A service company clears cotton fields after the main harvest and builds its own field machines. Seed cotton left behind lies as single locks on soil and cut stubble; gathering it by hand costs more than it earns. The company needs an autonomous cotton picking robot that follows the harvester, finds the locks by sight, lifts them without sweeping up soil, presses them into a bale and delivers it to a waiting trailer. It works in dust, sun and showers, among people on foot, and rides to the field in a closed trailer.

The maker is a sheet-metal and welding shop with a small lathe and mill section. It can't machine a whole welded frame, and no single dedicated tool may cost more than €3,000.

| Need | Target or limit |
|---|---|
| Volume | 20 a year |
| Cost to build | €75,000 |
| Cotton carried | 200 kg, delivered as a bale |
| Receiving trailer | deck 800 mm above ground |
| Rows | two a pass, 0.76 m apart; strip at least 1.1 m wide |
| Pickup height | down to 30 mm above soil |
| Stubble to clear while picking | 150 mm |
| Work on one charge | 6 h |
| Mean electrical draw | 2.3 kW at most |
| Battery | 51.2 V nominal, for the company's chargers |
| Travel speed | at least 0.8 m/s |
| Slope | 10%, loose soil |
| Stopping distance forward at full speed | 0.3 m |
| Emergency stops | ISO 13850 |
| Headland for turning round | 3.2 m |
| Length, width, height | 2.9 x 1.6 x 2.0 m |
| Empty mass | 1,000 kg |
| Air temperature | up to 40 °C |

# The design

**What the field asks for**

I size at the limits: 1,000 kg empty plus 200 kg of cotton, so 1,200 kg, or 2.94 kN a wheel. On loose soil I take a rolling resistance of 0.1. With the 10% slope the pull is 1,200 x 9.81 x 0.2 = 2,350 N. The case that sizes legs and frame is tyres that slide sideways against each other at a friction of 0.7: 2,060 N at the foot of each.

**Lifting locks without the soil**

A brush across the strip is cheap, but it sweeps up soil with the cotton. I use suction cups that drop onto single locks. Fifteen cups at 85 mm pitch, each 76 mm across, span 1,266 mm with 9 mm gaps, without folding wings.

One bar could lower all cups together. But each 32 mm inlet takes 0.06 m³/s, so fifteen open at 7 kPa need 15 x 0.06 x 7,000 = 6.3 kW of air power, far beyond 2.3 kW. So each cup has its own 60 N actuator, and its tube is its own sleeve valve, shut for the first 12 mm of stroke and wide open from 60 to 150. Suction on a closed mouth pulls 7 kPa x 4,536 mm² = 32 N.

The header duct is 48.5 x 60 mm, which gives 0.06 / 0.00291 = 21 m/s. Between picks, one of two valves at the duct's ends opens, so that cotton doesn't settle. A telescopic riser leads to the hopper. Air leaves through 3 mm slots in the hopper's top, which the ram brushes.

The whole pickup box moves 60 mm down and 90 up. With box and cups down, the mouths are 229 - 60 - 150 = 19 mm above the soil.

**A bale within 2.9 metres**

At an assumed 250 kg/m³, 200 kg fill 0.8 m³. A horizontal chamber of 0.46 m² is 1.72 m long at its floor. Stood upright on the 860 mm frame it would reach 2.58 m, over the height limit. A squat upright press of 1.2 m² would need 52 kN for the pressure that 20 kN give here (43 kPa).

A single-stage ram needs at least its 1,750 mm stroke as closed length. With the chamber that makes 3.47 m. A five-stage telescopic ball screw cylinder solves this, and the same ram ejects the bale, its face passing the sill by 30 mm. The chamber floor lies at 878 mm, above the trailer's deck.

Four 40 x 80 x 4 posts back the front wall. If the two inner ones take all 20 kN at mid-height, each sees 10,000 x 511 / 4 = 1.28 kN m, or 72 MPa, against a yield of about 110 beside the welds.

**A door that holds 20 kN**

A side-hinged door would swing 1.2 m out over the trailer, so this one hangs from the top, reaches about half as far and lifts level. It weighs about 18 kg, and 18 x 9.81 x 0.36 = 64 N m is needed against 2 x 67 from two self-locking cylinders. Hinges needn't carry the press: beams and posts lead the force to four motor-driven taper bolts, 5 kN each. The bolts also draw the door onto its gasket.

**Turning in 3.2 metres**

Front steering at 54° would sweep a circle of about 5.8 m. Skid steering, with each tyre 883 mm from the middle, needs 2,060 x 710 / 883 x 0.325 = 538 N m a wheel, against the 400 peak that I can carry. So all four wheels steer. Turning on the spot needs atan(710 / 525) = 53.5°; the range is ±54°.

The tyre's centre lies on its steering axis. Scrubbing a 170 mm square patch takes 0.7 x 2,940 x 0.065 = 134 N m. A 4.5 N m motor through an 80:1 worm at 55% gives 198, and at rest the worm holds the angle.

Each wheel needs 2,350 / 4 x 0.325 = 191 N m. A 750 W motor and a 112:1 gearbox give 250 rated at 160°/s, which is 0.91 m/s on 650 mm tyres. The drives hold it to 0.82, so that small brakes can stop it in time.

**One bearing unit, eight places**

To hold the cost down, steering and wheel axes share one cartridge: a turned housing, two 30208 taper roller bearings and a 42CrMo4 spindle. That means 160 alike a year, with one set of jigs. Gearboxes slide onto the spindles and see only torque. The tyre's centre plane falls within the outboard bearing.

The worst section is the steering spindle's 40 mm root, 724 mm above ground: 2,060 x 724 / 6,283 = 237 MPa nominal in a slide. Each stop on the brakes puts 3 x 112 / 0.325 = 1,034 N at the tyre, or 119 MPa at the root, so it runs into the flange with a radius of 4. Its fatigue life, notch included, is still to be calculated.

**A frame that is never machined**

Rails, cross members and outriggers are S235 tube, 80 x 40 x 3, sawn and welded. In a slide, two outriggers share 2,060 x 820 N mm plus the wheel's offset load, about 78 MPa.

Welded frames aren't true, so the moving parts forgive it. Only the right lift post has two bushes; the left has one, and both post feet shift 2 mm. The ram is guided by its own skids, while its cylinder hangs in a gimbal. The shell's feet shift 4 mm.

**Sheet where others would mould**

Moulds for body panels break the €3,000 limit. The shell is therefore three weldments of folded 5052 aluminium, with a 2 mm skin on 4 mm ribs, and the hopper's floor, sides and top are 3 mm of the same. In steel, the hopper's 5.5 m² of wall alone would add about 85 kg. The legs are laser-cut S355. Cups justify a small two-part mould, at 300 a year. The exhaust duct and button pockets are nylon powder prints.

**Power, heat and cables**

2.3 kW for 6 h is 13.8 kWh; a 51.2 V, 280 Ah pack holds 14.3, of which nine tenths, 12.9, can be used. I expect 2.05 kW: fan 1,100 W, wheels 600 at picking pace, the rest 350.

The cabinet sheds 250 W. Its walls alone (9 W/K) would run 28 K above the air; with a 20 W/K heat exchanger it is 9 K. Looms run under the rails in hangers, with a loose loop to each steered wheel motor and one to the pickup box.

Four stop buttons, contact edges, a radio stop and lidar fields act on a safety relay. All but the fields drop two contactors, and the wheel brakes close.

**Building and servicing**

Frame first, then steering units, legs, battery, hopper, door and the bench-tested pickup box. The cabinet follows. Tail and middle shell slide on from behind, the nose from the front, and the wheels go on last. Battery, legs and pickup box drop out below; the fan lifts out through a roof hatch. The ram's cylinder comes out only after the cabinet, which I accept for an overhaul.

**Check against the brief**

- Size: met with the wheels straight, about 2.55 x 1.42 x 1.73 m. Turned fully, the tyres stand out to about 1.65 m, so they must be straight in the trailer.
- Empty mass: to be weighed. My first estimate was 780 kg; the pieces as drawn add up to nearer 890.
- 200 kg bale: to be tested, since 250 kg/m³ is unproven. Nothing ties the bale, so it must hold together by itself; if it doesn't, straps or a wrap must be added.
- Trailer: met, floor at 878 mm.
- Rows and strip: met, 1,266 mm. But the front tyres roll over two 170 mm bands before the cups reach them, and only 880 mm between stay untouched. If pressed-in locks don't lift, the track must grow to 1,270 mm.
- Pickup height: met, 19 mm. Stubble: met for raised cups, 169 mm with the box fully down; a lowered cup can strike a stalk, so the vision computer keeps a cup up where a stalk stands in its path. How many locks that leaves lying has to be tried.
- Six hours and 2.3 kW: to be tested; 6.3 h calculated from nine tenths of the pack, but 5.6 h at a draw of 2.3 kW, which would be too short. Six hours need a mean of at most 2.15 kW, or a larger pack. With the fan always at full power it is about 4 h.
- Battery voltage: met, 51.2 V.
- Speed: met, 0.82 m/s. Slope: met by calculation, 191 of 250 N m.
- Stopping: to be tested. Brakes of 4 N m would load each gearbox with 4 x 112 = 448 N m, above its 400. Those of 3 N m load it with 336, or 370 if they are 10% strong; that needs a test too. They give 3.4 m/s²; from 0.82 m/s downhill with 0.14 s delay that makes 0.25 m, or 0.27 if they are 10% weak. From the motors' full 0.91 m/s weak brakes would take 0.32 m.
- Emergency stops: their function is to be tested. ISO 13850 asks for a yellow background, so the buttons' pockets are yellow and not beige like the shell.
- People on foot: missed. Sides and rear have no contact edges, so travel that way is limited to 0.15 m/s. Even that can pin someone against the trailer, so before it works among people they need edges too, soft over the whole stopping distance. How these run past wheels and door, and how their leads reach the safety relay with only one cable entry left, has to be worked out; the model doesn't have them yet. Turned tyres stand out past such edges, so within 3 m of the trailer it moves only while someone watching them holds the remote's button, which ties a person to each delivery; the company has still to be asked about that.
- Headland: met, about 2.8 m swept.
- 40 °C: to be tested; 49 °C calculated in the cabinet, if the air under the shell is no warmer than outside, which has to be worked out for full sun.
- Dust and showers: to be tested; the cabinet's heat exchanger is IP54.
- Following the harvester and finding locks by sight: not shown; the software isn't in the model yet.
- Volume: not shown. The processes need no large tools, but the shop's hours for 20 a year have to be worked out.
- Cost: not costed. Shared cartridges, sawn tube and folded sheet serve it. Parts and hours must be priced against €75,000, cup mould and welding jigs against €3,000 each.

design.py (build123d, millimetres) builds the pieces and their assembly, and ends with product, the parts list, where each made piece names the folder of its shop programs. Its other words: bodies: what moves as one, the first standing still; joins: how the copies of a body hold; joints: a tree, each at 0 in the pose drawn; loops: pins that close a linkage; couples: gears, screws, belts and cables; followers: pushed along until they touch; rolls: how it runs on the floor; cables: drawn only; order: each copy with the way it comes from, and how far; show: about six seconds of the product at work; along: threaded on before the wire is fixed; bends: pressed aside as the other moves; carries: the load of its use; yearly: how many are made in a year; spec: the ratings, loads, sizes and flows of such a product; drives: what moves each axis; tools: tool points with their payload; tolerances: datums, sizes and fits that matter, by piece. Part 1 of 6:

FILE: design.py
"""Autonomous cotton picking robot: four steered and driven wheels, a row of suction cups, a baling hopper and a faceted aluminium shell."""

import math
from functools import cache

from build123d import *


EX, EY, EZ = Vector(1, 0, 0), Vector(0, 1, 0), Vector(0, 0, 1)
SIDES = (-1, 1)  # left, right
LOW = (Align.CENTER, Align.CENTER, Align.MIN)
CLEAR = {3: 3.4, 4: 4.5, 5: 5.5, 6: 6.6, 8: 9, 10: 11, 12: 13.5}  # ISO 273 clearance holes
FIT_UP = 0.04  # what each sheet edge stands back from a welded seam
CLINCH_HOLE = 8.7  # for an M6 self-clinching nut
RIVET_HOLE = {3: 3.2, 4: 4.2}  # ISO 1051
WASHERS = {5: (5.3, 15, 2), 6: (6.4, 18, 1.6), 8: (8.4, 23, 4)}  # bore, outside and thickness: DIN 7349, ISO 7093 and DIN 6340
PITCH = {3: 0.5, 4: 0.7, 5: 0.8, 6: 1, 8: 1.25, 10: 1.5, 12: 1.75}  # ISO 261 coarse threads


# ---------------------------------------------------------------- planes, on which the facets of shell and hopper are laid out

def plane(point, normal):
    normal = Vector(normal).normalized()
    return normal, normal.dot(Vector(point))


def through(a, b, c, toward):
    normal = (Vector(b) - Vector(a)).cross(Vector(c) - Vector(a))
    return plane(a, normal if normal.dot(Vector(toward)) > 0 else -normal)


def off(face, by):
    return face[0], face[1] + by


def meet(*faces):
    (a, p), (b, q), (c, r) = faces
    return (b.cross(c) * p + c.cross(a) * q + a.cross(b) * r) / a.dot(b.cross(c))


def on(*faces, x=None, y=None, z=None):
    """The point of one or two planes that has the given coordinates."""
    return meet(*faces, *[(axis, value) for axis, value in ((EX, x), (EY, y), (EZ, z)) if value is not None])


def away(point, face):
    return face[1] - face[0].dot(point)


def reaching(point, way, face):
    """Where a line from the point meets a plane."""
    return point + way * (away(point, face) / face[0].dot(way))


def left(point):
    return Vector(-point.X, point.Y, point.Z)


def handed(side, point):
    return Vector(point) if side > 0 else left(Vector(point))


def both(half):
    """A symmetric outline from its right half."""
    return [*half, *[left(Vector(p)) for p in reversed(half)]]


def seat(at, up, x=None):
    """The place of a part whose z axis points along up."""
    return Plane(Vector(at), x_dir=x, z_dir=Vector(up)).location


def normal_of(loop):
    return sum((a.cross(b) for a, b in zip(loop, loop[1:] + loop[:1])), Vector()).normalized()


def inset(loop, by):
    """A flat outline with its edges moved inward, by one distance or by one for each edge."""
    loop = [Vector(p) for p in loop]
    by, normal, corners = by if isinstance(by, list) else [by] * len(loop), normal_of(loop), []
    for k, corner in enumerate(loop):
        before, after = (normal.cross((b - a).normalized()) for a, b in ((loop[k - 1], corner), (corner, loop[(k + 1) % len(loop)])))
        cos = before.dot(after)
        if cos > 0.9999:
            corners += [corner + before * by[k - 1]] + [corner + after * by[k]] * (by[k] != by[k - 1])
        else:
            corners.append(corner + (before * (by[k - 1] - cos * by[k]) + after * (by[k] - cos * by[k - 1])) / (1 - cos * cos))
    return corners


def lip(a, b, way, ends=0):
    """The outline of a flange on the edge a to b."""
    a, b = Vector(a), Vector(b)
    along = (b - a).normalized()
    way = Vector(way) - along * along.dot(Vector(way))
    return [a + along * ends, b - along * ends, b - along * ends + way, a + along * ends + way]


# ---------------------------------------------------------------- features, added to the part that is being built

def sketch(loop, radius=0):
    loop = [Vector(p) for p in loop]
    face = Plane(loop[0], x_dir=loop[1] - loop[0], z_dir=normal_of(loop))
    with BuildSketch(face) as outline:
        Polygon(*[tuple(face.to_local_coords(p))[:2] for p in loop], align=None)
        if radius:
            fillet(outline.vertices(), radius)
    return outline.sketch


def slab(loop, way, radius=0, mode=Mode.ADD):
    extrude(sketch(loop, radius), Vector(way).length, dir=Vector(way).normalized(), mode=mode)


def window(loop, depth=8, radius=4):
    """An opening through the sheet in which the outline lies."""
    extrude(sketch(loop, radius), depth, both=True, mode=Mode.SUBTRACT)


def holes(points, along, d, depth=16):
    """Round holes that reach half of depth to each side of the points."""
    with Locations(*[seat(p, along) for p in points]):
        Cylinder(d / 2, depth, mode=Mode.SUBTRACT)


def block(x, y, z, radius=0, mode=Mode.ADD):
    """A block between pairs of coordinates, with rounded upright edges."""
    slab([(x[0], y[0], z[0]), (x[1], y[0], z[0]), (x[1], y[1], z[0]), (x[0], y[1], z[0])], (0, 0, z[1] - z[0]), radius, mode)


def rod(d, start, way, mode=Mode.ADD):
    with Locations(seat(start, way)):
        Cylinder(d / 2, Vector(way).length, align=LOW, mode=mode)


def turned(profile, mode=Mode.ADD):
    """A solid of revolution about z, from (diameter, z) corners."""
    revolve(sketch([(d / 2, 0, z) for d, z in profile]), Axis.Z, mode=mode)


def shared_edge(parent, child):
    for i, (a, b) in enumerate(zip(parent, parent[1:] + parent[:1])):
        along = (b - a).normalized()
        for j, (c, d) in enumerate(zip(child, child[1:] + child[:1])):
            ends = sorted(along.dot(p - a) for p in (c, d))
            if all(along.cross(p - a).length < 1e-4 for p in (c, d)) and min(ends[1], (b - a).length) - max(ends[0], 0) > 1:
                return i, j, along.dot(d - c) > 0


def fold(t, side, *facets, r=None, gap=FIT_UP):
    """Folded sheet of thickness t and inner bend radius r. The facets are flat outlines on one face of the metal, which lies toward side
    of the first; each further one is bent from an earlier one at the edge that they share. Free edges stand back by gap, for the weld."""
    r, loops, bends = r or t, [[Vector(p) for p in facet] for facet in facets], []
    if normal_of(loops[0]).dot(Vector(side)) < 0:
        loops[0].reverse()
    backs = [[gap] * len(loop) for loop in loops]
    for k in range(1, len(loops)):
        parent = next(n for n in range(k) if shared_edge(loops[n], loops[k]))
        if shared_edge(loops[parent], loops[k])[2]:
            loops[k].reverse()
        i, j, _ = shared_edge(loops[parent], loops[k])
        start, up = loops[parent][i], normal_of(loops[parent])
        along = (loops[parent][(i + 1) % len(loops[parent])] - start).normalized()
        angle = math.atan2(up.cross(normal_of(loops[k])).dot(along), up.dot(normal_of(loops[k])))
        radius = r if angle > 0 else r + t
        backs[parent][i] = backs[k][j] = radius * math.tan(abs(angle) / 2)
        bends.append((parent, k, start, along, up, angle, radius, backs[k][j]))
    flats = [inset(loop, back) for loop, back in zip(loops, backs)]
    slab(flats[0], normal_of(loops[0]) * t)
    for parent, k, start, along, up, angle, radius, back in bends:
        spans = [[along.dot(p - start) for p in flats[n] if abs(along.cross(p - start).length - back) < 1e-5] for n in (parent, k)]
        a, b = (start + up.cross(along) * back + along * s for s in (max(map(min, spans)), min(map(max, spans))))
        way = math.copysign(1, angle)
        revolve(sketch([a, b, b + up * t, a + up * t]), Axis(a - up * radius * way, along * way), math.degrees(abs(angle)))
        slab(flats[k], normal_of(loops[k]) * t)


def mirrored(piece):
    with BuildPart() as part:
        add(piece)
        mirror(about=Plane.YZ, mode=Mode.REPLACE)
    return part.part


def ring(count, d, start=0):
    return [(d / 2 * math.cos(a), d / 2 * math.sin(a)) for a in (math.radians(start + 360 * k / count) for k in range(count))]


def grid(xs, ys):
    return [(x, y) for x in xs for y in ys]


def pair(half):
    return (-half, half)


# ---------------------------------------------------------------- main sizes

TRACK, WHEELBASE, AXLE_Z = 1050, 1420, 325
FRAME_Z, TUBE_H, TUBE_W, TUBE_WALL = 860, 80, 40, 3  # top of the frame, and its tube
PLATE = 10  # corner plates and leg webs
DECK_Z = FRAME_Z + PLATE

# Shell: inner faces of the 2 mm skin, right half.
SKIN, RIB, RIB_W, RIB_TOP_W = 2, 4, 32, 35  # the ribs pass the hopper's hoops as the shell slides on
WAIST_X, WAIST_Z, TAPER, LEAN_IN = 680, 1060, 0.018, 0.155  # the sides narrow toward the nose, and lean in above the waist
BAR_Y, BAR_Z, SILL_Z, LEAN_OUT = -1058, 740, 855, 0.25  # the rear face leans out
BELT_Z, HIP_Z, TUCK = 1415, 880, 0.42
UPPER = plane((WAIST_X, 0, WAIST_Z), (1, TAPER, LEAN_IN))
LOWER = plane((WAIST_X, 0, WAIST_Z), (1, TAPER, 0))
FENDER = plane((WAIST_X, 0, HIP_Z), (1, TAPER, -TUCK))
REAR = plane((0, BAR_Y, BAR_Z), (0, -1, -LEAN_OUT))
REAR_SEAM = plane((0, -917, WAIST_Z), (0, -1, -0.14))
FRONT_SEAM = plane((0, 863, WAIST_Z), (0, 1, -0.18))
SEAM = 1  # each section's skin ends this far from a seam plane

BROW_X, SPLIT_X, BAR_X = 238, 430, 578
KNEE_IN, KNEE_OUT = on(REAR, x=BROW_X, z=1450), on(REAR, x=634, z=1386)
RIDGE_REAR, RIDGE = Vector(BROW_X, -1192, 1505), on(REAR_SEAM, x=290, z=1531)
EAVE = on(UPPER, REAR_SEAM, z=1478)
CRESTS = [on(UPPER, y=y, z=z) for y, z in ((115, 1663), (530, 1708), (1120, 1706), (1270, 1648))]
BROW = through(KNEE_IN, KNEE_OUT, RIDGE_REAR, -EY)
TAIL_ROOF = through(RIDGE_REAR, RIDGE, left(RIDGE), EZ)
TAIL_SLOPE = through(RIDGE_REAR, RIDGE, EAVE, EZ)
ROOF = through(RIDGE, left(RIDGE), CRESTS[0], EZ)
ROOF_SLOPE = through(RIDGE, EAVE, CRESTS[0], EZ)
FORE_ROOF = through(CRESTS[0], left(CRESTS[0]), CRESTS[1], EZ)
CROWN = through(CRESTS[1], left(CRESTS[1]), CRESTS[2], EZ)
HAUNCH = on(REAR, x=680, z=1056)
CORNER = through(KNEE_OUT, HAUNCH, on(UPPER, y=-1116, z=WAIST_Z), -EY)
NOSE_Y, FANG_Y, FANG_Z, CHIN_X, CHIN_Z = 1190, 1280, 425, 400, 750
NOSE = through(CRESTS[3], left(CRESTS[3]), (0, NOSE_Y, WAIST_Z), EY)
BREAST = plane((0, NOSE_Y, 0), EY)
CHIN = plane((0, NOSE_Y, HIP_Z), (0, HIP_Z - FANG_Z, FANG_Y - NOSE_Y))
ARCH_Y, ARCH_Z = (505, 570, 1050), 728
SKIRT_KNEE_Y = -435
SKIRT_KNEE, SKIRT_HEEL = on(LOWER, y=SKIRT_KNEE_Y, z=882), on(LOWER, y=-1045, z=810)
SKIRT_UNDER = through(SKIRT_KNEE, SKIRT_HEEL, (640, -760, 757), EX)
SKIRT_EDGE = plane((640, -760, 757), (0, -0.055, 1))
SKIRT_BACK = off(REAR, -28)
GILL = [on(LOWER, y=-330, z=1040), on(LOWER, y=ARCH_Y[0], z=HIP_Z + 4)]  # the side panel's lower edge, which folds in to the skirt
GILL_DROP = Vector(-0.72, 0, -0.69)
GILL_EDGE = [GILL[0] + GILL_DROP * 9, GILL[1] + GILL_DROP * 38]
PILLAR = [(BAR_X, BAR_Z), (600, BAR_Z), (602, 958)]  # outer edge of the rear surround, as (x, z)
DOORWAY = [(SPLIT_X, 1372), (577, 1312), (620, 1030), (562, 953), (558, SILL_Z)]
RIB_BOLTS_Z = (1000, 1160, 1330)
FOOT_X, FOOT_Y, FOOT_HOLES_X = (562, 622), 945, (573, 590)
FOOT_PLAY, FOOT_WASHER = 4, (52, 32, 4)  # the shell is shifted on its feet until the gap round the door is even

# Raised side panel and its red trim, as (y, z).
RAISED, TRIM_W = 16, 45  # RAISED is the length of the weld standoffs too
PANEL = [(1045, 1490), (625, 1497), (-1145, 1345), (-1178, 1333), (-1162, 1256), (-335, 1044), (1005, 1238), (1110, 1457)]
PANEL_HEEL, PANEL_SEAM_Y, PANEL_SEAM_Z = (850, 1052), -537, (1106, 1200)
TRIM = [(900, 1500), (430, 1505), (-1150, 1351), (-1176, 1336), (-1158, 1260)]
PANEL_STUDS = [(-830, 1290), (-830, 1200), (-335, 1330), (-335, 1110), (250, 1380), (250, 1170), (850, 1370), (850, 1260)]

# Chevron lamps: (x of the outer edge at the knee, width there, length and width of the tail).
CHEVRONS = [(631, 31, 84, 24), (574, 29, 58, 15), (515, 29, 40, 15)]
LENS, CHEVRON_RISE, CHEVRON_SLANT = 3, 60, 0.26
LAMP_BOARD, LAMP_STUDS_X, LAMP_AT = (144, 36), 26, (563, 1376)  # the LED board behind them
LAMP_LEDS_X, LAMP_PLUG, BOARD_CORNER = (-62, -4, 53), (40, -1), 3

# Stop buttons sit in diamond pockets.
POCKET_LONG, POCKET_WIDE, POCKET_DEEP, POCKET_WALL, POCKET_RIM = 112, 58, 12, 3, 2
BUTTON_REAR, BUTTON_TURN = on(SKIRT_BACK, x=659, z=982), 20
BUTTON_FRONT = on(UPPER, y=1030, z=1600)
BEACON_AT = on(TAIL_ROOF, x=0, y=-1125)
LIDAR_WINDOW, LIDAR_Z, LIDAR_STUDS_X = (56, 48), 798, 45
SENSOR_Z, SONAR_X, FANG_SONAR, CONTROLS_X = 970, 580, (440, 560), (460, 515)  # in the nose
CONTACT_EDGE, CONTACT_EDGE_Z, CONTACT_EDGE_IN, CONTACT_PLUG = (420, 25, 20), 655, 26, (190, 0, -14)  # on each fang, ahead of its wheel
ANTENNA_AT = on(CROWN, x=0, y=1050)
HATCH_X, HATCH_Z, HATCH_LAP = 390, (920, 1600), 30  # the cabinet's lid comes straight out through this opening in the nose
VENT, VENTS = (150, 6), grid((-255, -85, 85, 255), range(1500, 1581, 16))  # they let the warm air out from under the crown
ACCESS_D = 13  # holes in the nose, for the driver of the front seam's screws
SOCKETS_AT, SOCKET_WAYS, SOCKET_REACH, SOCKET_DEEP, SOCKET_STUDS_X = ((-990, 900), (1050, 1020)), (-20, 0, 20), 30, 28, 42  # where the shell's leads meet the looms
BEADING, BEADING_FOOT, BEADING_RIVET = 16, 850, (566, 860)  # a strip along each side of the doorway
ROOF_RIVETS = [(ROOF, 288, -898), (ROOF_SLOPE, 325, -900)]  # they close the holes by which the jig locates the roof sheets
FAN_HATCH_Y, FAN_HATCH_SCREWS_Y = (160, 660), (190, 410, 630)  # in the roof, as wide as the one in the nose: it opens on the plenum's lid, and the fan lifts out through it

# Rear door: a red plate under a dark, bevelled cover; outlines as (x, z).
DOOR, DOOR_GAP, DOOR_SET = 4, 4, 2
DOOR_IN, DOOR_OUT = off(REAR, DOOR_SET), off(REAR, DOOR_SET + DOOR)
COVER_RISE, COVER_BEVEL = 30, 24
COVER = [(478, 860), (486, 940), (586, 1060), (550, 1285), (198, 1346)]
COVER_STUDS = [(0, 1320), (0, 900), (-330, 1224), (330, 1224), (-330, 900), (330, 900), (-470, 1119), (470, 1119), (0, 1119)]
HINGE_AT, HINGE_X, NECK_R, ARM = Vector(0, -1192, 1480), 200, (58, 76), 10  # hidden gooseneck hinges
DOOR_OPENS, SPOKE_ANGLE, HINGE_BUSH_D = 104, 158, 12  # open, the door lies level, with its posts and catches well over the bale
LUG, STRUT_X, STRUT_TOP, STRUT_FOOT, STRUT_ROOT_Z = 15, 540, Vector(0, -1168, 1300), Vector(0, -925, 955), (1090, 1265)  # the struts are two electric cylinders
DOOR_BARREL, DOOR_ROD_D, DOOR_STROKE, DOOR_SPARE, STRUT_TANG = 38, 20, 300, 8, 24  # of the stroke, 8 are to spare when the door is shut
SWITCH_D, SWITCH_PITCH, SWITCH_L, SWITCH_GAP = 12, 1, 50, 1  # one safety switch sees the shut door's plate, the other the open door's hinge arm
SHUT_SWITCH_AT, OPEN_SWITCH_R = (-407, 960), 36
SHOULDER_D, SHOULDER_L, SHOULDER_THREAD = 10, 12, 13  # ISO 7379 shoulder screws, M8
# The ram's 20 kN go from the door plate through four beams and two posts to four catches, and by their bolts back into the hopper
DOOR_BEAM, DOOR_BEAMS_Z, DOOR_POST = (960, 50, 25, 3), (950, 1060, 1170, 1270), (36, 72)
CATCH, CATCH_HALF, CATCH_REACH, CATCH_GAP, CATCH_BUSH = 20, 22, 55, 19, (22, 25)
LOCK_X, LOCK_H, LOCK_NOSE, LOCK_HOLES, RELEASE_Y = 275, 38, 30, grid(pair(26), (-18, 62)), 48  # a hex key works the hand release, on the upper locks through plugs in the roof
BOLT_D, BOLT_TAPER, BOLT_STROKE = 20, (13, 10), 45  # the taper draws the door the last 3 onto its gasket
CATCH_SHIFT = (CATCH_BUSH[0] - BOLT_D) / 2 - 0.1

# Frame
RAIL_X, RAIL_Y, OUTRIGGER_L, STRADDLE = 390, (-1000, 1150), 200, 110
AXLES_Y = [sy * WHEELBASE / 2 + d for sy in SIDES for d in pair(STRADDLE)]
LIFT_BAY_Y, NOSE_BEAM_Y = (95, 375), RAIL_Y[1] - TUBE_W / 2
CROSS_Y, CROSS_HOLES_X, RIVNUT_D = sorted([*AXLES_Y, *LIFT_BAY_Y, NOSE_BEAM_Y]), pair(300), 11
UNDER_Z = FRAME_Z - TUBE_H
LIFT_PLATE = 8
BATTERY, BATTERY_HOLES, TRAY = (640, 620, 165), grid(pair(280), pair(240)), 3
BATTERY_AT = Vector(0, (AXLES_Y[1] + LIFT_BAY_Y[0]) / 2, 660)
CAMERAS_X, CAMERA_EARS, CAMERA_BAR = (-390, -130, 130, 390), 30, 5
# The front lidar hangs between the two rows, lower than the fangs: it scans 255 above the ground, across both tyres and out to the sides
LIDAR_POST, LIDAR_POST_L, LIDAR_BRACKET, SCANNER, SCANNER_HOLES = (40, 30, 2), 465, 5, (112, 150), grid(pair(42), pair(42))
SCANNER_AT, SCANNER_PLUGS = Vector(0, RAIL_Y[1] + LIDAR_POST[1] / 2, 380), [(x, -68, -30) for x in pair(10)]

# Bearing cartridge, the same on all eight steering and wheel axes. z = 0 is the plate that carries it
BEARING_D, BEARING_BORE, BEARING_T = 80, 40, 19.75  # ISO 355 tapered roller bearing 30208
CUP_SEAT, CONE_SEAT = BEARING_D - 0.02, BEARING_BORE + 0.015  # N7, and m5 beside the hub; the other cone slides, for adjustment
SEATS_Z, HOUSING_L, HOUSING_D, HOUSING_BORE = (12, 100), 132, 98, 70
SPIGOT_D, SPIGOT_L, FLANGE_D, FLANGE_T, HOUSING_PCD = 90, 8, 136, 15, 116
SEAL_D, SEAL_T = 55, 10  # DIN 3760 lip seal 55 x 80 x 10
ROOT_R = 4  # the spindle runs into its flange without a step; a ring over this fillet backs the bearing and carries the seal
HUB_Z, HUB_T, HUB_PCD, HUB_PITCH, PILOT_D, PILOT_L, CENTRE_HOLE = 150, 14, 100, 1.5, 60, 10, 8  # car hub 4 x 100 for a centre bore of 60.1 and M12 x 1.5 bolts
BOLT_SEAT, BOLT_SEAT_Z, WHEEL_BOLT_L = (14, 22), 12, 20  # the rim's 60 degree cone seats
SHAFT_D, SHAFT_END, NUT_THREAD, NUT_PITCH = 35, -130, (-19, -7), 1.5  # M40 x 1.5 for a DIN 981 locknut KM8
KEY_W, KEY_H, KEY_L, KEY_DEEP, KEY_Z = 10, 8, 70, 5, -80  # DIN 6885 key
KEY_TIGHT = 0.03  # keyway P9
MAGNET_THREAD = 16
CHAMFER = 1
GEAR_HOLES, GEAR_L = grid(pair(58), pair(54)), 125  # the face and depth of both gear units
WORM_AT, WORM_FACE, WORM_RATIO = (75, 72), 122, 80
STEER_MOTOR, WHEEL_MOTOR = (110, 95, 130, 8, 180), (80, 70, 90, 6, 170)  # flange, pilot, bolt circle, screw, length
MOTOR_CAPS_D = (116, 70)
MOTOR_FLANGE, MOTOR_SHAFT, ROTORS_D = 10, (19, 35), (56, 42)
LAYSHAFT_X, PINION_X, GEAR_RATIOS = 75, 135, (4, 28)
ENCODER_EARS = 36

# Leg, with x outboard from the steering axis.
RIM_OFFSET, TYRE_W, LUGS = 35, 170, 18  # 13 x 5J rim, ET 35
WEB_X, WEB_W, WEB_FOOT, CHEEK, CHEEK_X, LEG_SOLE = RIM_OFFSET - HUB_Z, 150, 245, 8, -165, 4
YOKE, YOKE_Z, YOKE_NOSE = 25, FRAME_Z - HUB_Z, 66
STOP_X, STOP_D, STOP_TOP, BUFFER = -86, 35, 815, (40, 30)  # its rubber meets the outriggers at 54.5 degrees and its steel at 57.5, before a motor reaches the pickup box
STOP_SUNK = YOKE - 5
STOP_L = STOP_TOP - YOKE_Z + STOP_SUNK
STEER = 54

# Pickup box.
BOX_Z, BOX_WALL, BOX_TOP, BOX_FRONT = (290, 650), 1.5, 5, 325
BOX_PLAN = [(618, BOX_FRONT), (618, 180), (600, 122), (580, 122)]
BOX_COVER_X, BOX_COVER_Y, BOX_SCREWS = 583, 101, grid((-450, -150, 150, 450), (140,))
CUPS, CUP_PITCH, CUP_Y, CUP_Z, CUP_STROKE = 15, 85, 250, 229, 150
CUPS_X = [CUP_PITCH * (k - CUPS // 2) for k in range(CUPS)]
CUP_DROPS = [90 if k == 2 else 0 for k in range(CUPS)]
CUP_MOUTH, CUP_NECK, CUP_H, CUP_SOCKET = 76, 44, 60, 24
SLIDE_D, SLIDE_WALL, LINK, ROD_BACK = 35, 1.5, 5, 44
GROOVE_Z, GROOVE_DEEP = (3, 6), 0.6  # a bead in the cup's socket lies in this groove of the tube
CEILING_Z = BOX_Z[1] - BOX_TOP
# Each tube is its own sleeve valve: its top is plugged, and a long port in its side passes a window of the header. It is shut over the first 12 of the stroke
# and wide open from 60 to 150, so each cup picks at a height of its own; the two blocks cover the rest of the port
CUP_OPEN, WINDOW_H = 60, 50
SLIDE_L, SLIDE_Z, PORT, PORT_R, PORT_Z, PLUG_HEAD = 372, CUP_Z + CUP_H - CUP_SOCKET, (28, WINDOW_H - 4 + CUP_STROKE - CUP_OPEN), 8, 435, 3
GUIDE_BLOCK, GUIDE_CUPS, SLIDE_PLAY, CORE_D, SPACER_D, SPACER_FLANGE = (384, 45), 5, 0.4, 32, 8.5, (14, 1)
GUIDE_Z, GUIDE_H, VALVE_H, GUIDE_SCREW_UP = 300, 105, 145, 45  # the two blocks guide a tube over 250
VALVE_Z = GUIDE_Z + GUIDE_H
LIGHTENING, LIGHTENING_Z = (56, 76), (348, 562)  # windows in the header wall's skirt and in the actuator plate
HEADER, HEADER_Y, HEADER_Z, DUCT_Z = 4, CUP_Y + GUIDE_BLOCK[1] / 2, (296, 496), (410, 470)  # the header is a smooth duct of 48.5 x 60 ahead of the tubes
CLEANOUT, CLEANOUT_LID, CLEANOUT_HOLES, CLEANOUT_X = (260, 24), (272, 56), grid(pair(160), pair(46)), 330  # half sizes of opening and lid
CLEANOUT_T, CLEANOUT_GASKET, CLEANOUT_GAP = 2.5, 2, 1.7
AIR_VALVE_AT, AIR_VALVE_EARS, AIR_VALVE_PLUG = (6.5 * CUP_PITCH, 301), 29, (22, 0, 40)  # one at each end of the duct
AIR_CABLE_X, AIR_CABLE_Z = GUIDE_CUPS * CUP_PITCH / 2, DUCT_Z[0] - HEADER - AIR_VALVE_PLUG[2]  # their cables pass between the guide blocks
SPACER = (4.3, 7)  # bore and outside; the acetal has room to grow round it
GUIDE_SCREWS_X = [CUP_PITCH * k / 2 for k in (-3, -1, 1, 3)]
GUIDES_X = CUPS_X[GUIDE_CUPS // 2::GUIDE_CUPS]
ACTUATOR_Y, ACTUATOR_HALF = CUP_Y - ROD_BACK, (12, 15)
ACTUATOR_EARS = [(17, 505), (-17, 620)]  # (x, z)
RISER_AT, STUB_D, STUB_WALL, STUB_R, STUB_LEAN, STUB_TOP, STAY = (230, 900), 60, 2, 180, 28, 1125, 5  # the one outlet passes between the front wheel motors
STUB_AT = Vector(0, BOX_FRONT + BOX_WALL, sum(DUCT_Z) / 2)
POST_AT, POST_D, POST_WALL, POST_L, POST_FOOT, POST_FOOT_T, POST_HOLES = (580, 285), 50, 4, 345, 76, 5, grid(pair(28), pair(28))
# Only the right post runs in two bushes. The left one has one, both feet shift by 2 each way, and the rods hang in rubber, so the lift needs no aligning
POST_FOOT_HOLE, MOUNT_D, MOUNT_NECK, MOUNT_BORE, MOUNT_T, MOUNT_SQUEEZE, SLEEVE_FLANGE = 9, 32, 24, 16, 6, 1, 3
ROD_Z = BOX_Z[1] + MOUNT_T - MOUNT_SQUEEZE
GUIDE_D, GUIDE_L, GUIDE_FLANGE, GUIDE_FLANGE_T, GUIDE_PCD, BUSH_D, BUSH_SEAT, BUSH_L = 70, 150, 110, 12, 90, 58, 30, 26
RING_D, RING_T, RING_GROOVE, RING_SUNK = 59.2, 1.5, 1.6, 2  # snap ring SB 58: frost loosens the acetal bushes
GUIDE_BORE = POST_D + 3
LIFT_AT, LIFT_HOLES, LIFT_RANGE = (500, 170), grid(pair(36), pair(36)), (-60, 90)

# Hopper: a press chamber of even section, 0.46 m2; inner faces, right half. Sheet, hoops and ribs bear the fan's 7 kPa and 13 kPa from the bale
HOPPER, WALL, PAD, HOPPER_FRONT, HOPPER_X, TROUGH_X = 3, 4, 15, 790, 520, 378
FLOOR_Z, TOP_Z = FRAME_Z + PAD + HOPPER, 1383
SECTION = [(TROUGH_X, FLOOR_Z), (TROUGH_X, 1020), (HOPPER_X, 1100), (HOPPER_X, 1283), (380, TOP_Z)]
STIFFENER, HOOP_W, FLOOR_RIB = 8, (45, 50, 60), (730, 47)  # the plate of hoops, floor ribs and mouth frame; a hoop's width at side, bevel and top
HOOPS_Y, FLOOR_RIBS_Y = range(-870, 631, 250), range(-895, 666, 260)
# Nothing slides along the welded tube. A hoop is set on from above, and its two legs from the sides, lapped on it wherever the sheets lie; the mouth frame comes in two halves.
FIT_GAP, SEAM_NOTCH, HOOP_LAP = 1, 10, (25, 100)  # room at the slanting walls and over the seam's bead; the lap's ends, from the seam
MOUTH_W, NECK_NOTCH = (45, 45, 12, 35, 35, 36), 18  # the mouth frame's width at wall, flare, side, bevel, top and sill
PAD_TONGUE = (175, 10)  # each roof pad reaches this far inboard and ahead of its bolt, and bridges the frame's notch for the hinge arm
MOUTH, GASKET, GASKET_W = off(REAR, -2), 6, 12  # the gasket is squeezed to 4
HOPPER_FEET, HOPPER_FOOT, FOOT_HOLE = grid(pair(315), (-770, 550)), (55, 30), 14
WALL_POST, WALL_POSTS_X = (40, 80, 4), (-340, -120, 120, 340)
RETAINER_X, RETAINER_Y, TOOTH, TEETH = 290, -900, (175, 30), 8  # saw teeth on floor and roof hold the bale when the ram goes back
HOPPER_CLEANOUT_Y = 731
RISER_D, RISER_WALL, RISER_L, ELBOW_R, SPOUT_Z = 75, 3, 175, 95, 1312
RISER_Z = SPOUT_Z - ELBOW_R - RISER_L
# At home the spout stands through the ram's face and holds a flap up. As the ram leaves, the flap springs shut, and the cotton presses it onto the face
SPOUT_OUT, FLAP, FLAP_HINGE, FLAP_OFF, FLAP_Z = 50, (94, 95), (12, 80, 40), 7, 1366  # the hinge's diameter, length and middle knuckle; its axis, off the face

# Ram: its face fills the chamber, and its hollow nose makes room for the telescopic cylinder
# Only the skids guide it: the cylinder hangs in a gimbal and pushes through a ball foot, so the welded pad may be a degree out of square
RAM_Y, RAM_Z, RAM_GAP, RAM_FACE, ROD_AHEAD, BALL_FOOT, BALL_D, BALL_Z = 630, 1142, 6, 8, 195, 12, 44, 14
RAM_NOSE, SPOUT_L = (160, 5, ROD_AHEAD + BALL_FOOT), RISER_AT[1] - ELBOW_R - RAM_Y + SPOUT_OUT
SKID, SKID_HOLES, SKID_BEVEL, SKID_PLAY = (25, 40, 130), pair(45), 4, (1.5, 0.3, 2.5)  # play at the side, below and above
CHEEK_AT = TROUGH_X - SKID_PLAY[0] - SKID[0] - STIFFENER
SKIDS_Z, SKID_Y = (FLOOR_Z + SKID_PLAY[1] + SKID[1] / 2, TOP_Z - SKID_PLAY[2] - SKID[1] / 2), RAM_Y + RAM_FACE + 5 + SKID[2] / 2
RAM_BEAM = (2 * CHEEK_AT, 100, 40, 4)
BRUSH, BRUSH_HOLES_X, BRUSH_Z, BRUSH_BACK = (420, 6), (-180, 0, 180), TOP_Z - 21, 7
BRISTLES, BRISTLES_BENT = (1.2, 17.3), 60  # the row's thickness and free length: the roof, 14 away, bends it over, and it springs 3 up through the slots
STAGES, STAGE_STROKE, STAGE_STEP, STAGE_SET, RAM_ROD_D, STAGE_GLAND, STAGE_PISTON = 5, 350, 15, 4, 60, 60, 20
STAGE_L, RAM_STROKE = STAGE_SET + STAGE_GLAND + STAGE_STROKE + STAGE_PISTON, STAGES * STAGE_STROKE
RAM_BARREL, RAM_L, RAM_FLANGE_T, RAM_HOLES, RAM_SWING = 140, 520, 16, grid(pair(70), pair(88)), 4
GIMBAL_D, GIMBAL_W, GIMBAL_PIN, GIMBAL_EAR, GIMBAL_SEAL = 186, 34, 22, (95, 112), (158, 4, 12)  # a lip ring in the flange holds the hopper's vacuum
PACK_STROKE = 900  # the ram's safe limit unless the door is wide open: its nose stays 640 from the door, and its face 820 inside the sill
RAM_FLANGE = HOPPER_FRONT + WALL + PAD - (RAM_Y - ROD_AHEAD)
GIMBAL_Z = RAM_FLANGE + RAM_FLANGE_T + RAM_SWING + GIMBAL_W / 2

# The air leaves by slots in the hopper's top, which the ram brushes at each stroke, and the fan blows it out through the right shoulder
SCREEN_SLOT, SCREEN_PITCH, SCREEN_SLOTS = (3, 200), 10, 40
PLENUM, PLENUM_X, FAN_INLET, FAN_HOLES = 3, (-368, 250), 150, [(215, 195), (-215, 195), (-215, -195), (226, -70)]
FAN_AT = Vector(0, 396, TOP_Z + HOPPER + HOOP_W[2] + PLENUM)
PLENUM_LID_AT, PLENUM_LID, PLENUM_HOLES = Vector(-296, HOOPS_Y[-2] + STIFFENER / 2, FAN_AT.Z), (62, 244), grid([0], (-230, -22, 22, 230))  # beside the fan; half sizes
HAND_HOLE, HAND_HOLES_Y = (45, 90), pair(126)  # under that lid, one into each bay of the screen
OUTLET_AT, OUTLET, OUTLET_FLANGE = Vector(297, -189, 32), (51, 28), (62, 42)  # from the fan's axis; half sizes
EXHAUST_WAY, EXHAUST_WALL, EXHAUST_GAP, EXHAUST_SEAL = Vector(1, 0, 0.3), 3, 5.5, 8
EXHAUST_AT = FAN_AT + OUTLET_AT + EX * EXHAUST_GAP

# Control cabinet
DECK, DECK_BACK, DECK_SCREWS_Y, CABINET_X, CABINET_Y, CABINET_TOP, CABINET_RIM, CABINET_SILL = 5, 955, (1030, 1130), 360, (965, 1145), 1580, 34, 60
CABINET_FLOOR = FRAME_Z + DECK
CABINET_MID = (CABINET_FLOOR + CABINET_TOP) / 2
LID_HOLES = [(x, z + CABINET_SILL / 2) for x, z in grid((-345, 0, 345), (-312, 0, 312)) if x or z]
LID, LID_GAP, LID_SEAL, LID_SEAL_W, LID_STANDOFF_D = 3, 6, 9, 13, 7.1  # standoffs hold the lid off, so that its foam is squeezed by a third
CHASSIS, CHASSIS_T, CHASSIS_STUDS = (640, 570), 5, grid(pair(305), pair(270))
# 250 W of losses leave through 1.6 m2 of wall (9 W/K) and the heat exchanger (20 W/K): the inside stays 9 K above the air round it.
COOLER, COOLER_AT, COOLER_HOLES, COOLER_PORTS, COOLER_PORT_D = (140, 400, 100), (95, 90), grid(pair(45), pair(211)), pair(135), 100
ENTRY_Y, ENTRY, ENTRY_EARS, ENTRY_PITCH, ENTRY_D, ENTRY_COLUMNS = 1072, (600, 52), 315, 23, 20, 26
AERIALS = {"GNSS": (-290, "Navigation receiver"), "LTE": (-255, "Navigation receiver"), "Wi-Fi": (-220, "Navigation receiver"), "868 MHz": (170, "Remote stop receiver")}
COAX_Y, COAX_D, COAX_PITCH, COAX_ENDS = 1115, 12.7, 25.4 / 28, (-20, 14)  # each has its own TNC bulkhead, 1/2-28 UNEF, at that x in the cabinet's top
DEVICES = {  # width, height and depth, the places on the mounting plate, and the ways of the plug strip from left to right
    "Servo drive": ((130, 130, 60), grid((225, 75, -75, -225), (200,)), ("CAN in", "feed", "brake", "wheel", "encoder", "steering", "CAN out")),
    "Vision computer": ((190, 130, 70), [(-215, 35)],
                        ("CAN in", "CAN out", "navigation", "supply", "pack", "front lidar", "camera 1", "camera 2", "camera 4", "camera 3", "rear lidar")),
    "Fan drive": ((120, 130, 60), [(80, 35)], ("CAN out", "motor", "feed", "CAN in")),
    "Ram drive": ((80, 130, 60), [(188, 35)], ("CAN out", "motor", "CAN in", "feed", "limits")),
    "Navigation receiver": ((70, 130, 50), [(272, 35)], ("GNSS", "LTE", "Wi-Fi", "supply", "data")),
    "Safety relay": ((130, 70, 70), [(-248, -105)],
                     ("supply", "remote", "coil 1", "coil 2", "enable", "state", "bolts", "ram", "door shut", "stop 1", "stop 3", "left edge", "front field", "rear field",
                      "right edge", "stop 4", "stop 2", "door open", "reset")),
    "Remote stop receiver": ((50, 70, 50), [(-150, -105)], ("contacts", "868 MHz", "supply")),
    "Control converter": ((110, 70, 50), [(-62, -105)], ("feed", "cooler", "navigation", "remote", "board", "key", "vision", "safety")),
    "Converter": ((140, 70, 50), [(71, -105)], ("brakes", "feed", "cups", "cylinders")),
    "Cylinder drive": ((160, 70, 50), [(229, -105)],
                       ("left lift", "left door", "lock 1", "lock 3", "CAN in", "left lock", "right lock", "bolts", "lock 2", "lock 4", "right door", "right lift", "bus", "cups", "cylinders")),
    "Contactor": ((80, 70, 50), [(-265, -215), (-165, -215)], ("A", "coil", "tap", "B")),
    "Fuse box": ((320, 70, 50), [(70, -215)],
                 ("minus", "servo 1", "ram", "servo 2", "fan", "converter", "servo 3", "servo 4", "control", "tap", "plus")),
}
IO_BOARD, IO_HOLES, IO_AT, IO_STANDOFF, BOARD = (120, 90), grid(pair(54), pair(39)), (-50, 30), 7, 1.6
STANDOFF_HOLE = 4.2  # for an M3 self-clinching standoff
IO_PLUGS = {"supply": (-40, 36), "CAN": (-24, 36), "safety": (-8, 36), "beacon": (10, 36), "right lamp": (24, 36), "left lamp": (38, 36),
            "right lock": (-38, -36), "left lock": (38, -36), **{f"sonar {k + 1}": (21 - 14 * k, -36) for k in range(4)}}

# Cable ways
BEND = 3.2  # cable bends, in diameters
LANE_START, LANE_Z, LOW_LANE_Z = 965, 771, 753
LANES = {"lift": (416, LANE_Z), "rear encoder": (409, LANE_Z), "rear steering": (397, LANE_Z), "rear wheel": (381, LANE_Z), "tail 1": (370, LANE_Z), "tail 2": (364, LANE_Z),
         "tail 3": (358, LANE_Z), "upper lock": (351, LANE_Z), "lidar": (344, LANE_Z), "lower lock": (337, LANE_Z),
         "front encoder": (416, LOW_LANE_Z), "front steering": (404, LOW_LANE_Z), "front wheel": (388, LOW_LANE_Z),
         "door": (352, LOW_LANE_Z), "door switch": (345, LOW_LANE_Z), "rear field": (338, LOW_LANE_Z)}  # under each rail, as (x, z)
HANGER, HANGER_X, HANGER_DEEP, HANGER_W = 4, (330, 421), 36, 8
CABLE_TRAY_X, CABLE_TRAY_Y, CABLE_TRAY_DEEP = (-155, -10), (175, 840), 17  # it carries the battery's cables over the pickup box
BATTERY_PLUGS_X, BATTERY_PLUG_Z, BATTERY_FACE, BATTERY_PLUG = (-140, -100, -60), 758, BATTERY_AT.Y + BATTERY[1] / 2 + 4, (28, 44)
TRAY_NOTCH = (35, 45)  # the tray's wall is open this far beside and below the plugs, and right up through its flange
MOTOR_PLUG_OUT, MOTOR_PLUG_BACK, ENCODER_PLUG, CAMERA_PLUG, LOCK_PLUG = 18, 62, (-42, 0, 18), (0, 30, 18), (0, 90, -20)  # each in its unit's own frame
LIFT_PLUG, RAM_PLUG, FAN_PLUG, SONAR_DEEP, BUTTON_DEEP, BEACON_STEM = (0, -42, 235), (-210, 56, 482), (0, 95, 110), 50, 44, 16
DOOR_PLUG, LIDAR_PLUGS = (0, -70, 38), [(x, 0, -56) for x in pair(12)]
GROMMET_AT, GROMMET_HOLE, CUP_PLUG = (1.5 * CUP_PITCH, 168), 20.5, (ACTUATOR_Y - 19, 590)  # the cups' bus

# ---------------------------------------------------------------- frame

def at_z(points, z=0):
    return [(x, y, z) for x, y in points]


def beam(length, hole_xs=()):
    with BuildPart() as part:
        with BuildSketch(Plane.YZ):
            RectangleRounded(TUBE_W, TUBE_H, 2 * TUBE_WALL)
            RectangleRounded(TUBE_W - 2 * TUBE_WALL, TUBE_H - 2 * TUBE_WALL, TUBE_WALL, mode=Mode.SUBTRACT)
        extrude(amount=length / 2, both=True)
        if hole_xs:
            holes([(x, 0, 0) for x in hole_xs], EZ, RIVNUT_D, 2 * TUBE_H)
    return part.part


def make_rail():
    return beam(RAIL_Y[1] - RAIL_Y[0], [y - sum(RAIL_Y) / 2 for y in DECK_SCREWS_Y])


def make_cross_member():
    return beam(2 * RAIL_X - TUBE_W, CROSS_HOLES_X)


def make_outrigger():
    return beam(OUTRIGGER_L)


def cartridge_holes():
    """The pattern that takes a bearing housing from one side and a gear unit from the other."""
    holes([(0, 0, 0)], EZ, SPIGOT_D + 0.4, 3 * PLATE)
    holes(at_z(ring(6, HOUSING_PCD)), EZ, 10, 3 * PLATE)
    holes(at_z(GEAR_HOLES), EZ, CLEAR[10], 3 * PLATE)


def make_corner_plate():
    """About the steering axis; its ear carries a foot of the shell."""
    inner, outer, half = RAIL_X - TRACK / 2, FOOT_X[1] - TRACK / 2, STRADDLE + 10
    ear_x, ear_y, play = FOOT_X[0] - TRACK / 2, FOOT_Y - WHEELBASE / 2, 3 + FOOT_PLAY
    with BuildPart() as part:
        slab(at_z([(inner, -half), (outer, -half), (outer, ear_y), (ear_x, ear_y), (ear_x - 50, half), (inner, half)], -PLATE / 2), EZ * PLATE, 8)
        cartridge_holes()
        block((FOOT_HOLES_X[0] - TRACK / 2 - play, FOOT_HOLES_X[1] - TRACK / 2 + play), (ear_y - 22 - play, ear_y - 22 + play), pair(PLATE), 3, Mode.SUBTRACT)
    return part.part


def make_foot_washer():
    length, wide, thick = FOOT_WASHER
    with BuildPart() as part:
        block(pair(length / 2), pair(wide / 2), (-thick, 0), 5)
        holes([(x - sum(FOOT_HOLES_X) / 2, 0, 0) for x in FOOT_HOLES_X], EZ, CLEAR[6])
    return part.part


def make_hopper_lug():
    with BuildPart() as part:
        block(pair(HOPPER_FOOT[0]), pair(HOPPER_FOOT[1]), (-PLATE, 0), 8)
        holes([(0, 0, 0)], EZ, FOOT_HOLE, 3 * PLATE)
    return part.part


def shifted(points, by):
    return [(x + by[0], y + by[1]) for x, y in points]


def make_lift_plate():
    """About the lift post."""
    cylinder = (LIFT_AT[0] - POST_AT[0], LIFT_AT[1] - POST_AT[1])
    with BuildPart() as part:
        block((cylinder[0] - 60, GUIDE_FLANGE / 2 + 3), (LIFT_BAY_Y[0] - POST_AT[1] - 8, LIFT_BAY_Y[1] - POST_AT[1] + 8), pair(LIFT_PLATE / 2), 10)
        holes([(0, 0, 0)], EZ, GUIDE_D + 0.4)
        holes(at_z([cylinder]), EZ, 40.4)
        holes(at_z(ring(4, GUIDE_PCD, 45) + shifted(LIFT_HOLES, cylinder)), EZ, 8)
    return part.part


def make_battery_tray():
    half, edge, top = BATTERY[0] / 2, BATTERY[1] / 2 + 8, UNDER_Z - BATTERY_AT.Z
    bolts = LIFT_BAY_Y[0] - BATTERY_AT.Y
    walls = [both([Vector(half, s * edge, 0), Vector(half, s * edge, top)]) for s in SIDES]
    flanges = [both([Vector(half, s * edge, top), Vector(half, s * (bolts + 18), top)]) for s in SIDES]
    with BuildPart() as part:
        fold(TRAY, -EZ, both([Vector(half, y, 0) for y in pair(edge)]), *walls, *flanges, gap=0)
        holes(at_z(BATTERY_HOLES) + at_z(grid(CROSS_HOLES_X, pair(bolts)), top), EZ, CLEAR[8])
        (beside, below), middle = TRAY_NOTCH, BATTERY_PLUGS_X[1]
        notch = shifted(rectangle(middle - BATTERY_PLUGS_X[0] + beside, below), (middle, BATTERY_PLUG_Z - BATTERY_AT.Z))
        window(upright(notch, edge), bolts - edge + 20, 12)
        for x in pair(125):
            window(at_z([(x - 95, -220), (x + 95, -220), (x + 95, 220), (x - 95, 220)]), radius=30)
    return part.part


def make_cable_hanger():
    half = (HANGER_X[1] - HANGER_X[0]) / 2
    with BuildPart() as part:
        block(pair(half + HANGER_W), (-HANGER_DEEP - HANGER_W, 20), pair(HANGER / 2), 12)
        block(pair(half), (-HANGER_DEEP, 20), pair(HANGER), 4, Mode.SUBTRACT)
        split(bisect_by=Plane.XZ)
    return part.part


def make_cable_tray():
    (x0, x1), (y0, y1) = CABLE_TRAY_X, CABLE_TRAY_Y
    floor = at_z([(x0, y0), (x1, y0), (x1, y1), (x0, y1)], -CABLE_TRAY_DEEP)
    with BuildPart() as part:
        fold(BOX_WALL, -EZ, floor, lip(floor[1], floor[2], EZ * CABLE_TRAY_DEEP), lip(floor[3], floor[0], EZ * CABLE_TRAY_DEEP), r=2, gap=0)
    return part.part


def make_lidar_post():
    return box_tube(LIDAR_POST_L, *LIDAR_POST)


def make_lidar_bracket():
    with BuildPart() as part:
        block(pair(SCANNER[0] / 2), pair(SCANNER[0] / 2), (0, LIDAR_BRACKET), 10)
        holes(at_z(SCANNER_HOLES), EZ, CLEAR[6])
        holes([(0, 0, 0)], EZ, 12)  # it vents the post
    return part.part


def make_camera_bar():
    with BuildPart() as part:
        block(pair(CAMERAS_X[-1] + 45), pair(TUBE_W / 2), (-CAMERA_BAR, 0), 5)
        holes([(x, 0, 0) for x in CROSS_HOLES_X], EZ, CLEAR[8])
        holes([(x + ear, 0, 0) for x in CAMERAS_X for ear in pair(CAMERA_EARS)], EZ, 4)
    return part.part


# ---------------------------------------------------------------- bearing cartridge and leg

def make_bearing_housing():
    c = CHAMFER
    with BuildPart() as part:
        turned([(BEARING_D + 2 * c, -SPIGOT_L), (SPIGOT_D - 2 * c, -SPIGOT_L), (SPIGOT_D, c - SPIGOT_L), (SPIGOT_D, 0), (FLANGE_D, 0), (FLANGE_D, FLANGE_T),
                (HOUSING_D, FLANGE_T), (HOUSING_D, HOUSING_L - c), (HOUSING_D - 2 * c, HOUSING_L), (BEARING_D + 2 * c, HOUSING_L), (CUP_SEAT, HOUSING_L - c),
                (CUP_SEAT, SEATS_Z[1]), (HOUSING_BORE, SEATS_Z[1]), (HOUSING_BORE, SEATS_Z[0]), (CUP_SEAT, SEATS_Z[0]), (CUP_SEAT, c - SPIGOT_L)])
        holes(at_z(ring(6, HOUSING_PCD), FLANGE_T / 2), EZ, CLEAR[10], FLANGE_T)
    return part.part


SHOULDER_Z, ROOT_Z, RELIEF_D, RELIEF_W = SEATS_Z[1] + BEARING_T, HUB_Z - HUB_T, 37.7, 3
SEAL_RING_L, ROOT_CLEAR = ROOT_Z - SHOULDER_Z, ROOT_R + 0.2


def cone(d):
    """The height of a 60 degree cone."""
    return d / 2 / math.tan(math.radians(30))

def make_spindle():
    c, root, tip = CHAMFER, NUT_THREAD[1], HUB_Z + PILOT_L
    with BuildPart() as part:
        turned([(0, SHAFT_END), (SHAFT_D - 2 * c, SHAFT_END), (SHAFT_D, SHAFT_END + c), (SHAFT_D, NUT_THREAD[0]), (BEARING_BORE - 3 * c, NUT_THREAD[0]),
                (BEARING_BORE, NUT_THREAD[0] + 1.5 * c), (BEARING_BORE, root), (RELIEF_D, root), (RELIEF_D, root + RELIEF_W), (BEARING_BORE, root + RELIEF_W),
                (BEARING_BORE, SEATS_Z[1] - c), (CONE_SEAT, SEATS_Z[1]), (CONE_SEAT, ROOT_Z), (FLANGE_D, ROOT_Z),
                (FLANGE_D, HUB_Z), (PILOT_D, HUB_Z), (PILOT_D, tip - c), (PILOT_D - 2 * c, tip), (CENTRE_HOLE, tip), (0, tip - cone(CENTRE_HOLE))])
        fillet(part.edges().filter_by(GeomType.CIRCLE).filter_by_position(Axis.Z, ROOT_Z - c, ROOT_Z + c).sort_by(SortBy.RADIUS)[0], ROOT_R)
        holes(at_z(ring(4, HUB_PCD, 45), HUB_Z - HUB_T / 2), EZ, 12, HUB_T)
        holes(at_z(ring(6, HOUSING_PCD), HUB_Z - HUB_T / 2), EZ, CLEAR[10], HUB_T)  # for the driver of the housing screws
        rod(10, (0, 0, SHAFT_END), EZ * MAGNET_THREAD, Mode.SUBTRACT)
        rod(8.5, (0, 0, SHAFT_END), EZ * (MAGNET_THREAD + 5), Mode.SUBTRACT)
        with BuildSketch(Plane.YZ.offset(SHAFT_D / 2 - KEY_DEEP)):
            with Locations((0, KEY_Z)):
                SlotOverall(KEY_L - KEY_TIGHT, KEY_W - KEY_TIGHT, rotation=90)
        extrude(amount=KEY_H, mode=Mode.SUBTRACT)
    return part.part


def make_seal_ring():
    """z = 0 is the face that backs the bearing."""
    c, high = CHAMFER, SEAL_RING_L
    with BuildPart() as part:
        turned([(BEARING_BORE, 0), (SEAL_D - 2 * c, 0), (SEAL_D, 2 * c), (SEAL_D, high), (BEARING_BORE + 2 * ROOT_CLEAR, high), (BEARING_BORE, high - ROOT_CLEAR)])
    return part.part


def make_leg_web():
    """About the axle, x up."""
    with BuildPart() as part:
        block((WEB_FOOT - AXLE_Z, YOKE_Z - YOKE - AXLE_Z), pair(WEB_W / 2), (-PLATE, 0))
        cartridge_holes()
    return part.part


def make_leg_cheek():
    top, front = YOKE_Z - YOKE - AXLE_Z, WEB_X + 5
    with BuildPart() as part:
        slab([(x, -CHEEK / 2, z) for x, z in ((CHEEK_X, WEB_FOOT - AXLE_Z), (front, WEB_FOOT - AXLE_Z), (front, top - 70), (front + 52, top - 10), (front + 52, top), (CHEEK_X, top))], EY * CHEEK)
    return part.part


def make_leg_sole():
    with BuildPart() as part:
        block((CHEEK_X - 10, WEB_X + 5), pair(WEB_W / 2 + CHEEK + 5), (-LEG_SOLE, 0), 4)
    return part.part


def make_yoke():
    root = WEB_W / 2 + CHEEK + 5
    half = [(CHEEK_X - 5, root), (-50, root), (-15, YOKE_NOSE), (YOKE_NOSE - 14, YOKE_NOSE), (YOKE_NOSE, YOKE_NOSE - 14)]
    with BuildPart() as part:
        slab(at_z(half + [(x, -y) for x, y in reversed(half)]), -EZ * YOKE, 4)
        for points, d in (([(0, 0)], PILOT_D + 0.4), (ring(4, HUB_PCD, 45), CLEAR[12]), ([(STOP_X, 0)], STOP_D)):
            holes(at_z(points), EZ, d, 3 * YOKE)
    return part.part


def make_stop_post():
    with BuildPart() as part:
        Cylinder(STOP_D / 2, STOP_L, align=LOW)
    return part.part


# ---------------------------------------------------------------- pickup box, with z = 0 on the floor

BOX_OUTLINE = [Vector(x, y, 0) for x, y in BOX_PLAN]
CLEANOUTS = [*[seat(STUB_AT + EX * x, EY, EX) for x in pair(CLEANOUT_X)], seat((0, HOPPER_CLEANOUT_Y, FLOOR_Z - HOPPER), -EZ, EX)]  # two on the header, one behind the ram


def placed(place, points):
    return [(place * Pos(*p)).position for p in points]


def cleanout_opening(place):
    window(placed(place, rectangle(*CLEANOUT)), 4, 10)
    holes(placed(place, CLEANOUT_HOLES), place.z_axis.direction, CLINCH_HOLE)


def cleanout_plate(t):
    block(*map(pair, CLEANOUT_LID), (0, t), 10)
    holes(at_z(CLEANOUT_HOLES), EZ, CLEAR[6])


def make_cleanout_lid():
    with BuildPart() as part:
        cleanout_plate(CLEANOUT_T)
    return part.part


def make_cleanout_gasket():
    with BuildPart() as part:
        cleanout_plate(CLEANOUT_GASKET)
        window(at_z(rectangle(*CLEANOUT)), 4, 10)
    return part.part


def make_pickup_shell():
    low, high = EZ * BOX_Z[0], EZ * CEILING_Z
    walls = [[a + low, b + low, b + high, a + high] for a, b in zip(BOX_OUTLINE, BOX_OUTLINE[1:])]
    with BuildPart() as part:
        fold(BOX_WALL, EY, both([BOX_OUTLINE[0] + low, BOX_OUTLINE[0] + high]), *walls, *[[left(p) for p in wall] for wall in walls], r=2, gap=0)
        holes([STUB_AT], EY, STUB_D - 2 * STUB_WALL)
        for place in CLEANOUTS[:2]:
            cleanout_opening(place)
    return part.part


def sided(points):
    return [(side * x, y) for side in SIDES for x, y in points]


def make_pickup_top():
    with BuildPart() as part:
        slab(inset(both(BOX_OUTLINE[:3]), -BOX_WALL), -EZ * BOX_TOP, 3.5)
        holes(at_z(sided([LIFT_AT])), EZ, MOUNT_NECK)
        holes(at_z(sided(shifted(POST_HOLES, POST_AT)) + BOX_SCREWS), EZ, 5)
        holes(at_z([GROMMET_AT]), EZ, GROMMET_HOLE)
    return part.part


def header_strip():
    half, back = BOX_PLAN[0][0] - FIT_UP, HEADER_Y + HEADER
    slab(both([Vector(half, back, 0), Vector(half, BOX_FRONT - 1.5, 0), Vector(half - 1.5, BOX_FRONT - FIT_UP, 0)]), EZ * HEADER)


def make_header_floor():
    with BuildPart() as part:
        header_strip()
        holes(at_z(sided([AIR_VALVE_AT])), EZ, SLIDE_D - 2 * SLIDE_WALL)
        holes(at_z(sided(shifted(grid(pair(AIR_VALVE_EARS), [0]), AIR_VALVE_AT))), EZ, 4)
    return part.part


def make_header_roof():
    with BuildPart() as part:
        header_strip()
    return part.part


def ports(xs, y, z, high):
    """Openings from y forward."""
    with BuildSketch(Plane.XZ.offset(-y)) as outline:
        with Locations(*[(x, z) for x in xs]):
            RectangleRounded(PORT[0], high, PORT_R)
    extrude(outline.sketch, -SLIDE_D, mode=Mode.SUBTRACT)


def lightening(xs, z):
    with BuildSketch(Plane.XZ) as outline:
        with Locations(*[(x, z) for x in xs]):
            RectangleRounded(*LIGHTENING, PORT_R)
    extrude(outline.sketch, -HEADER, mode=Mode.SUBTRACT)


def make_header_wall():
    with BuildPart() as part:
        block(pair(BOX_PLAN[0][0] - FIT_UP), (0, HEADER), HEADER_Z)
        ports(CUPS_X, 0, PORT_Z, WINDOW_H)
        lightening(CUPS_X[2:-2], LIGHTENING_Z[0])
        holes([(x, 0, AIR_CABLE_Z) for x in pair(AIR_CABLE_X)], EY, GROMMET_HOLE)
        holes([(x + dx, 0, z + GUIDE_SCREW_UP) for x in GUIDES_X for dx in GUIDE_SCREWS_X for z in (GUIDE_Z, VALVE_Z)], EY, 4)
    return part.part


def make_actuator_plate():
    with BuildPart() as part:
        block(pair(BOX_PLAN[0][0] - FIT_UP), (0, HEADER), (HEADER_Z[1], CEILING_Z))
        holes([(x + dx, 0, z) for x in CUPS_X for dx, z in ACTUATOR_EARS], EY, 4)
        lightening(CUPS_X[1:-1], LIGHTENING_Z[1])
    return part.part
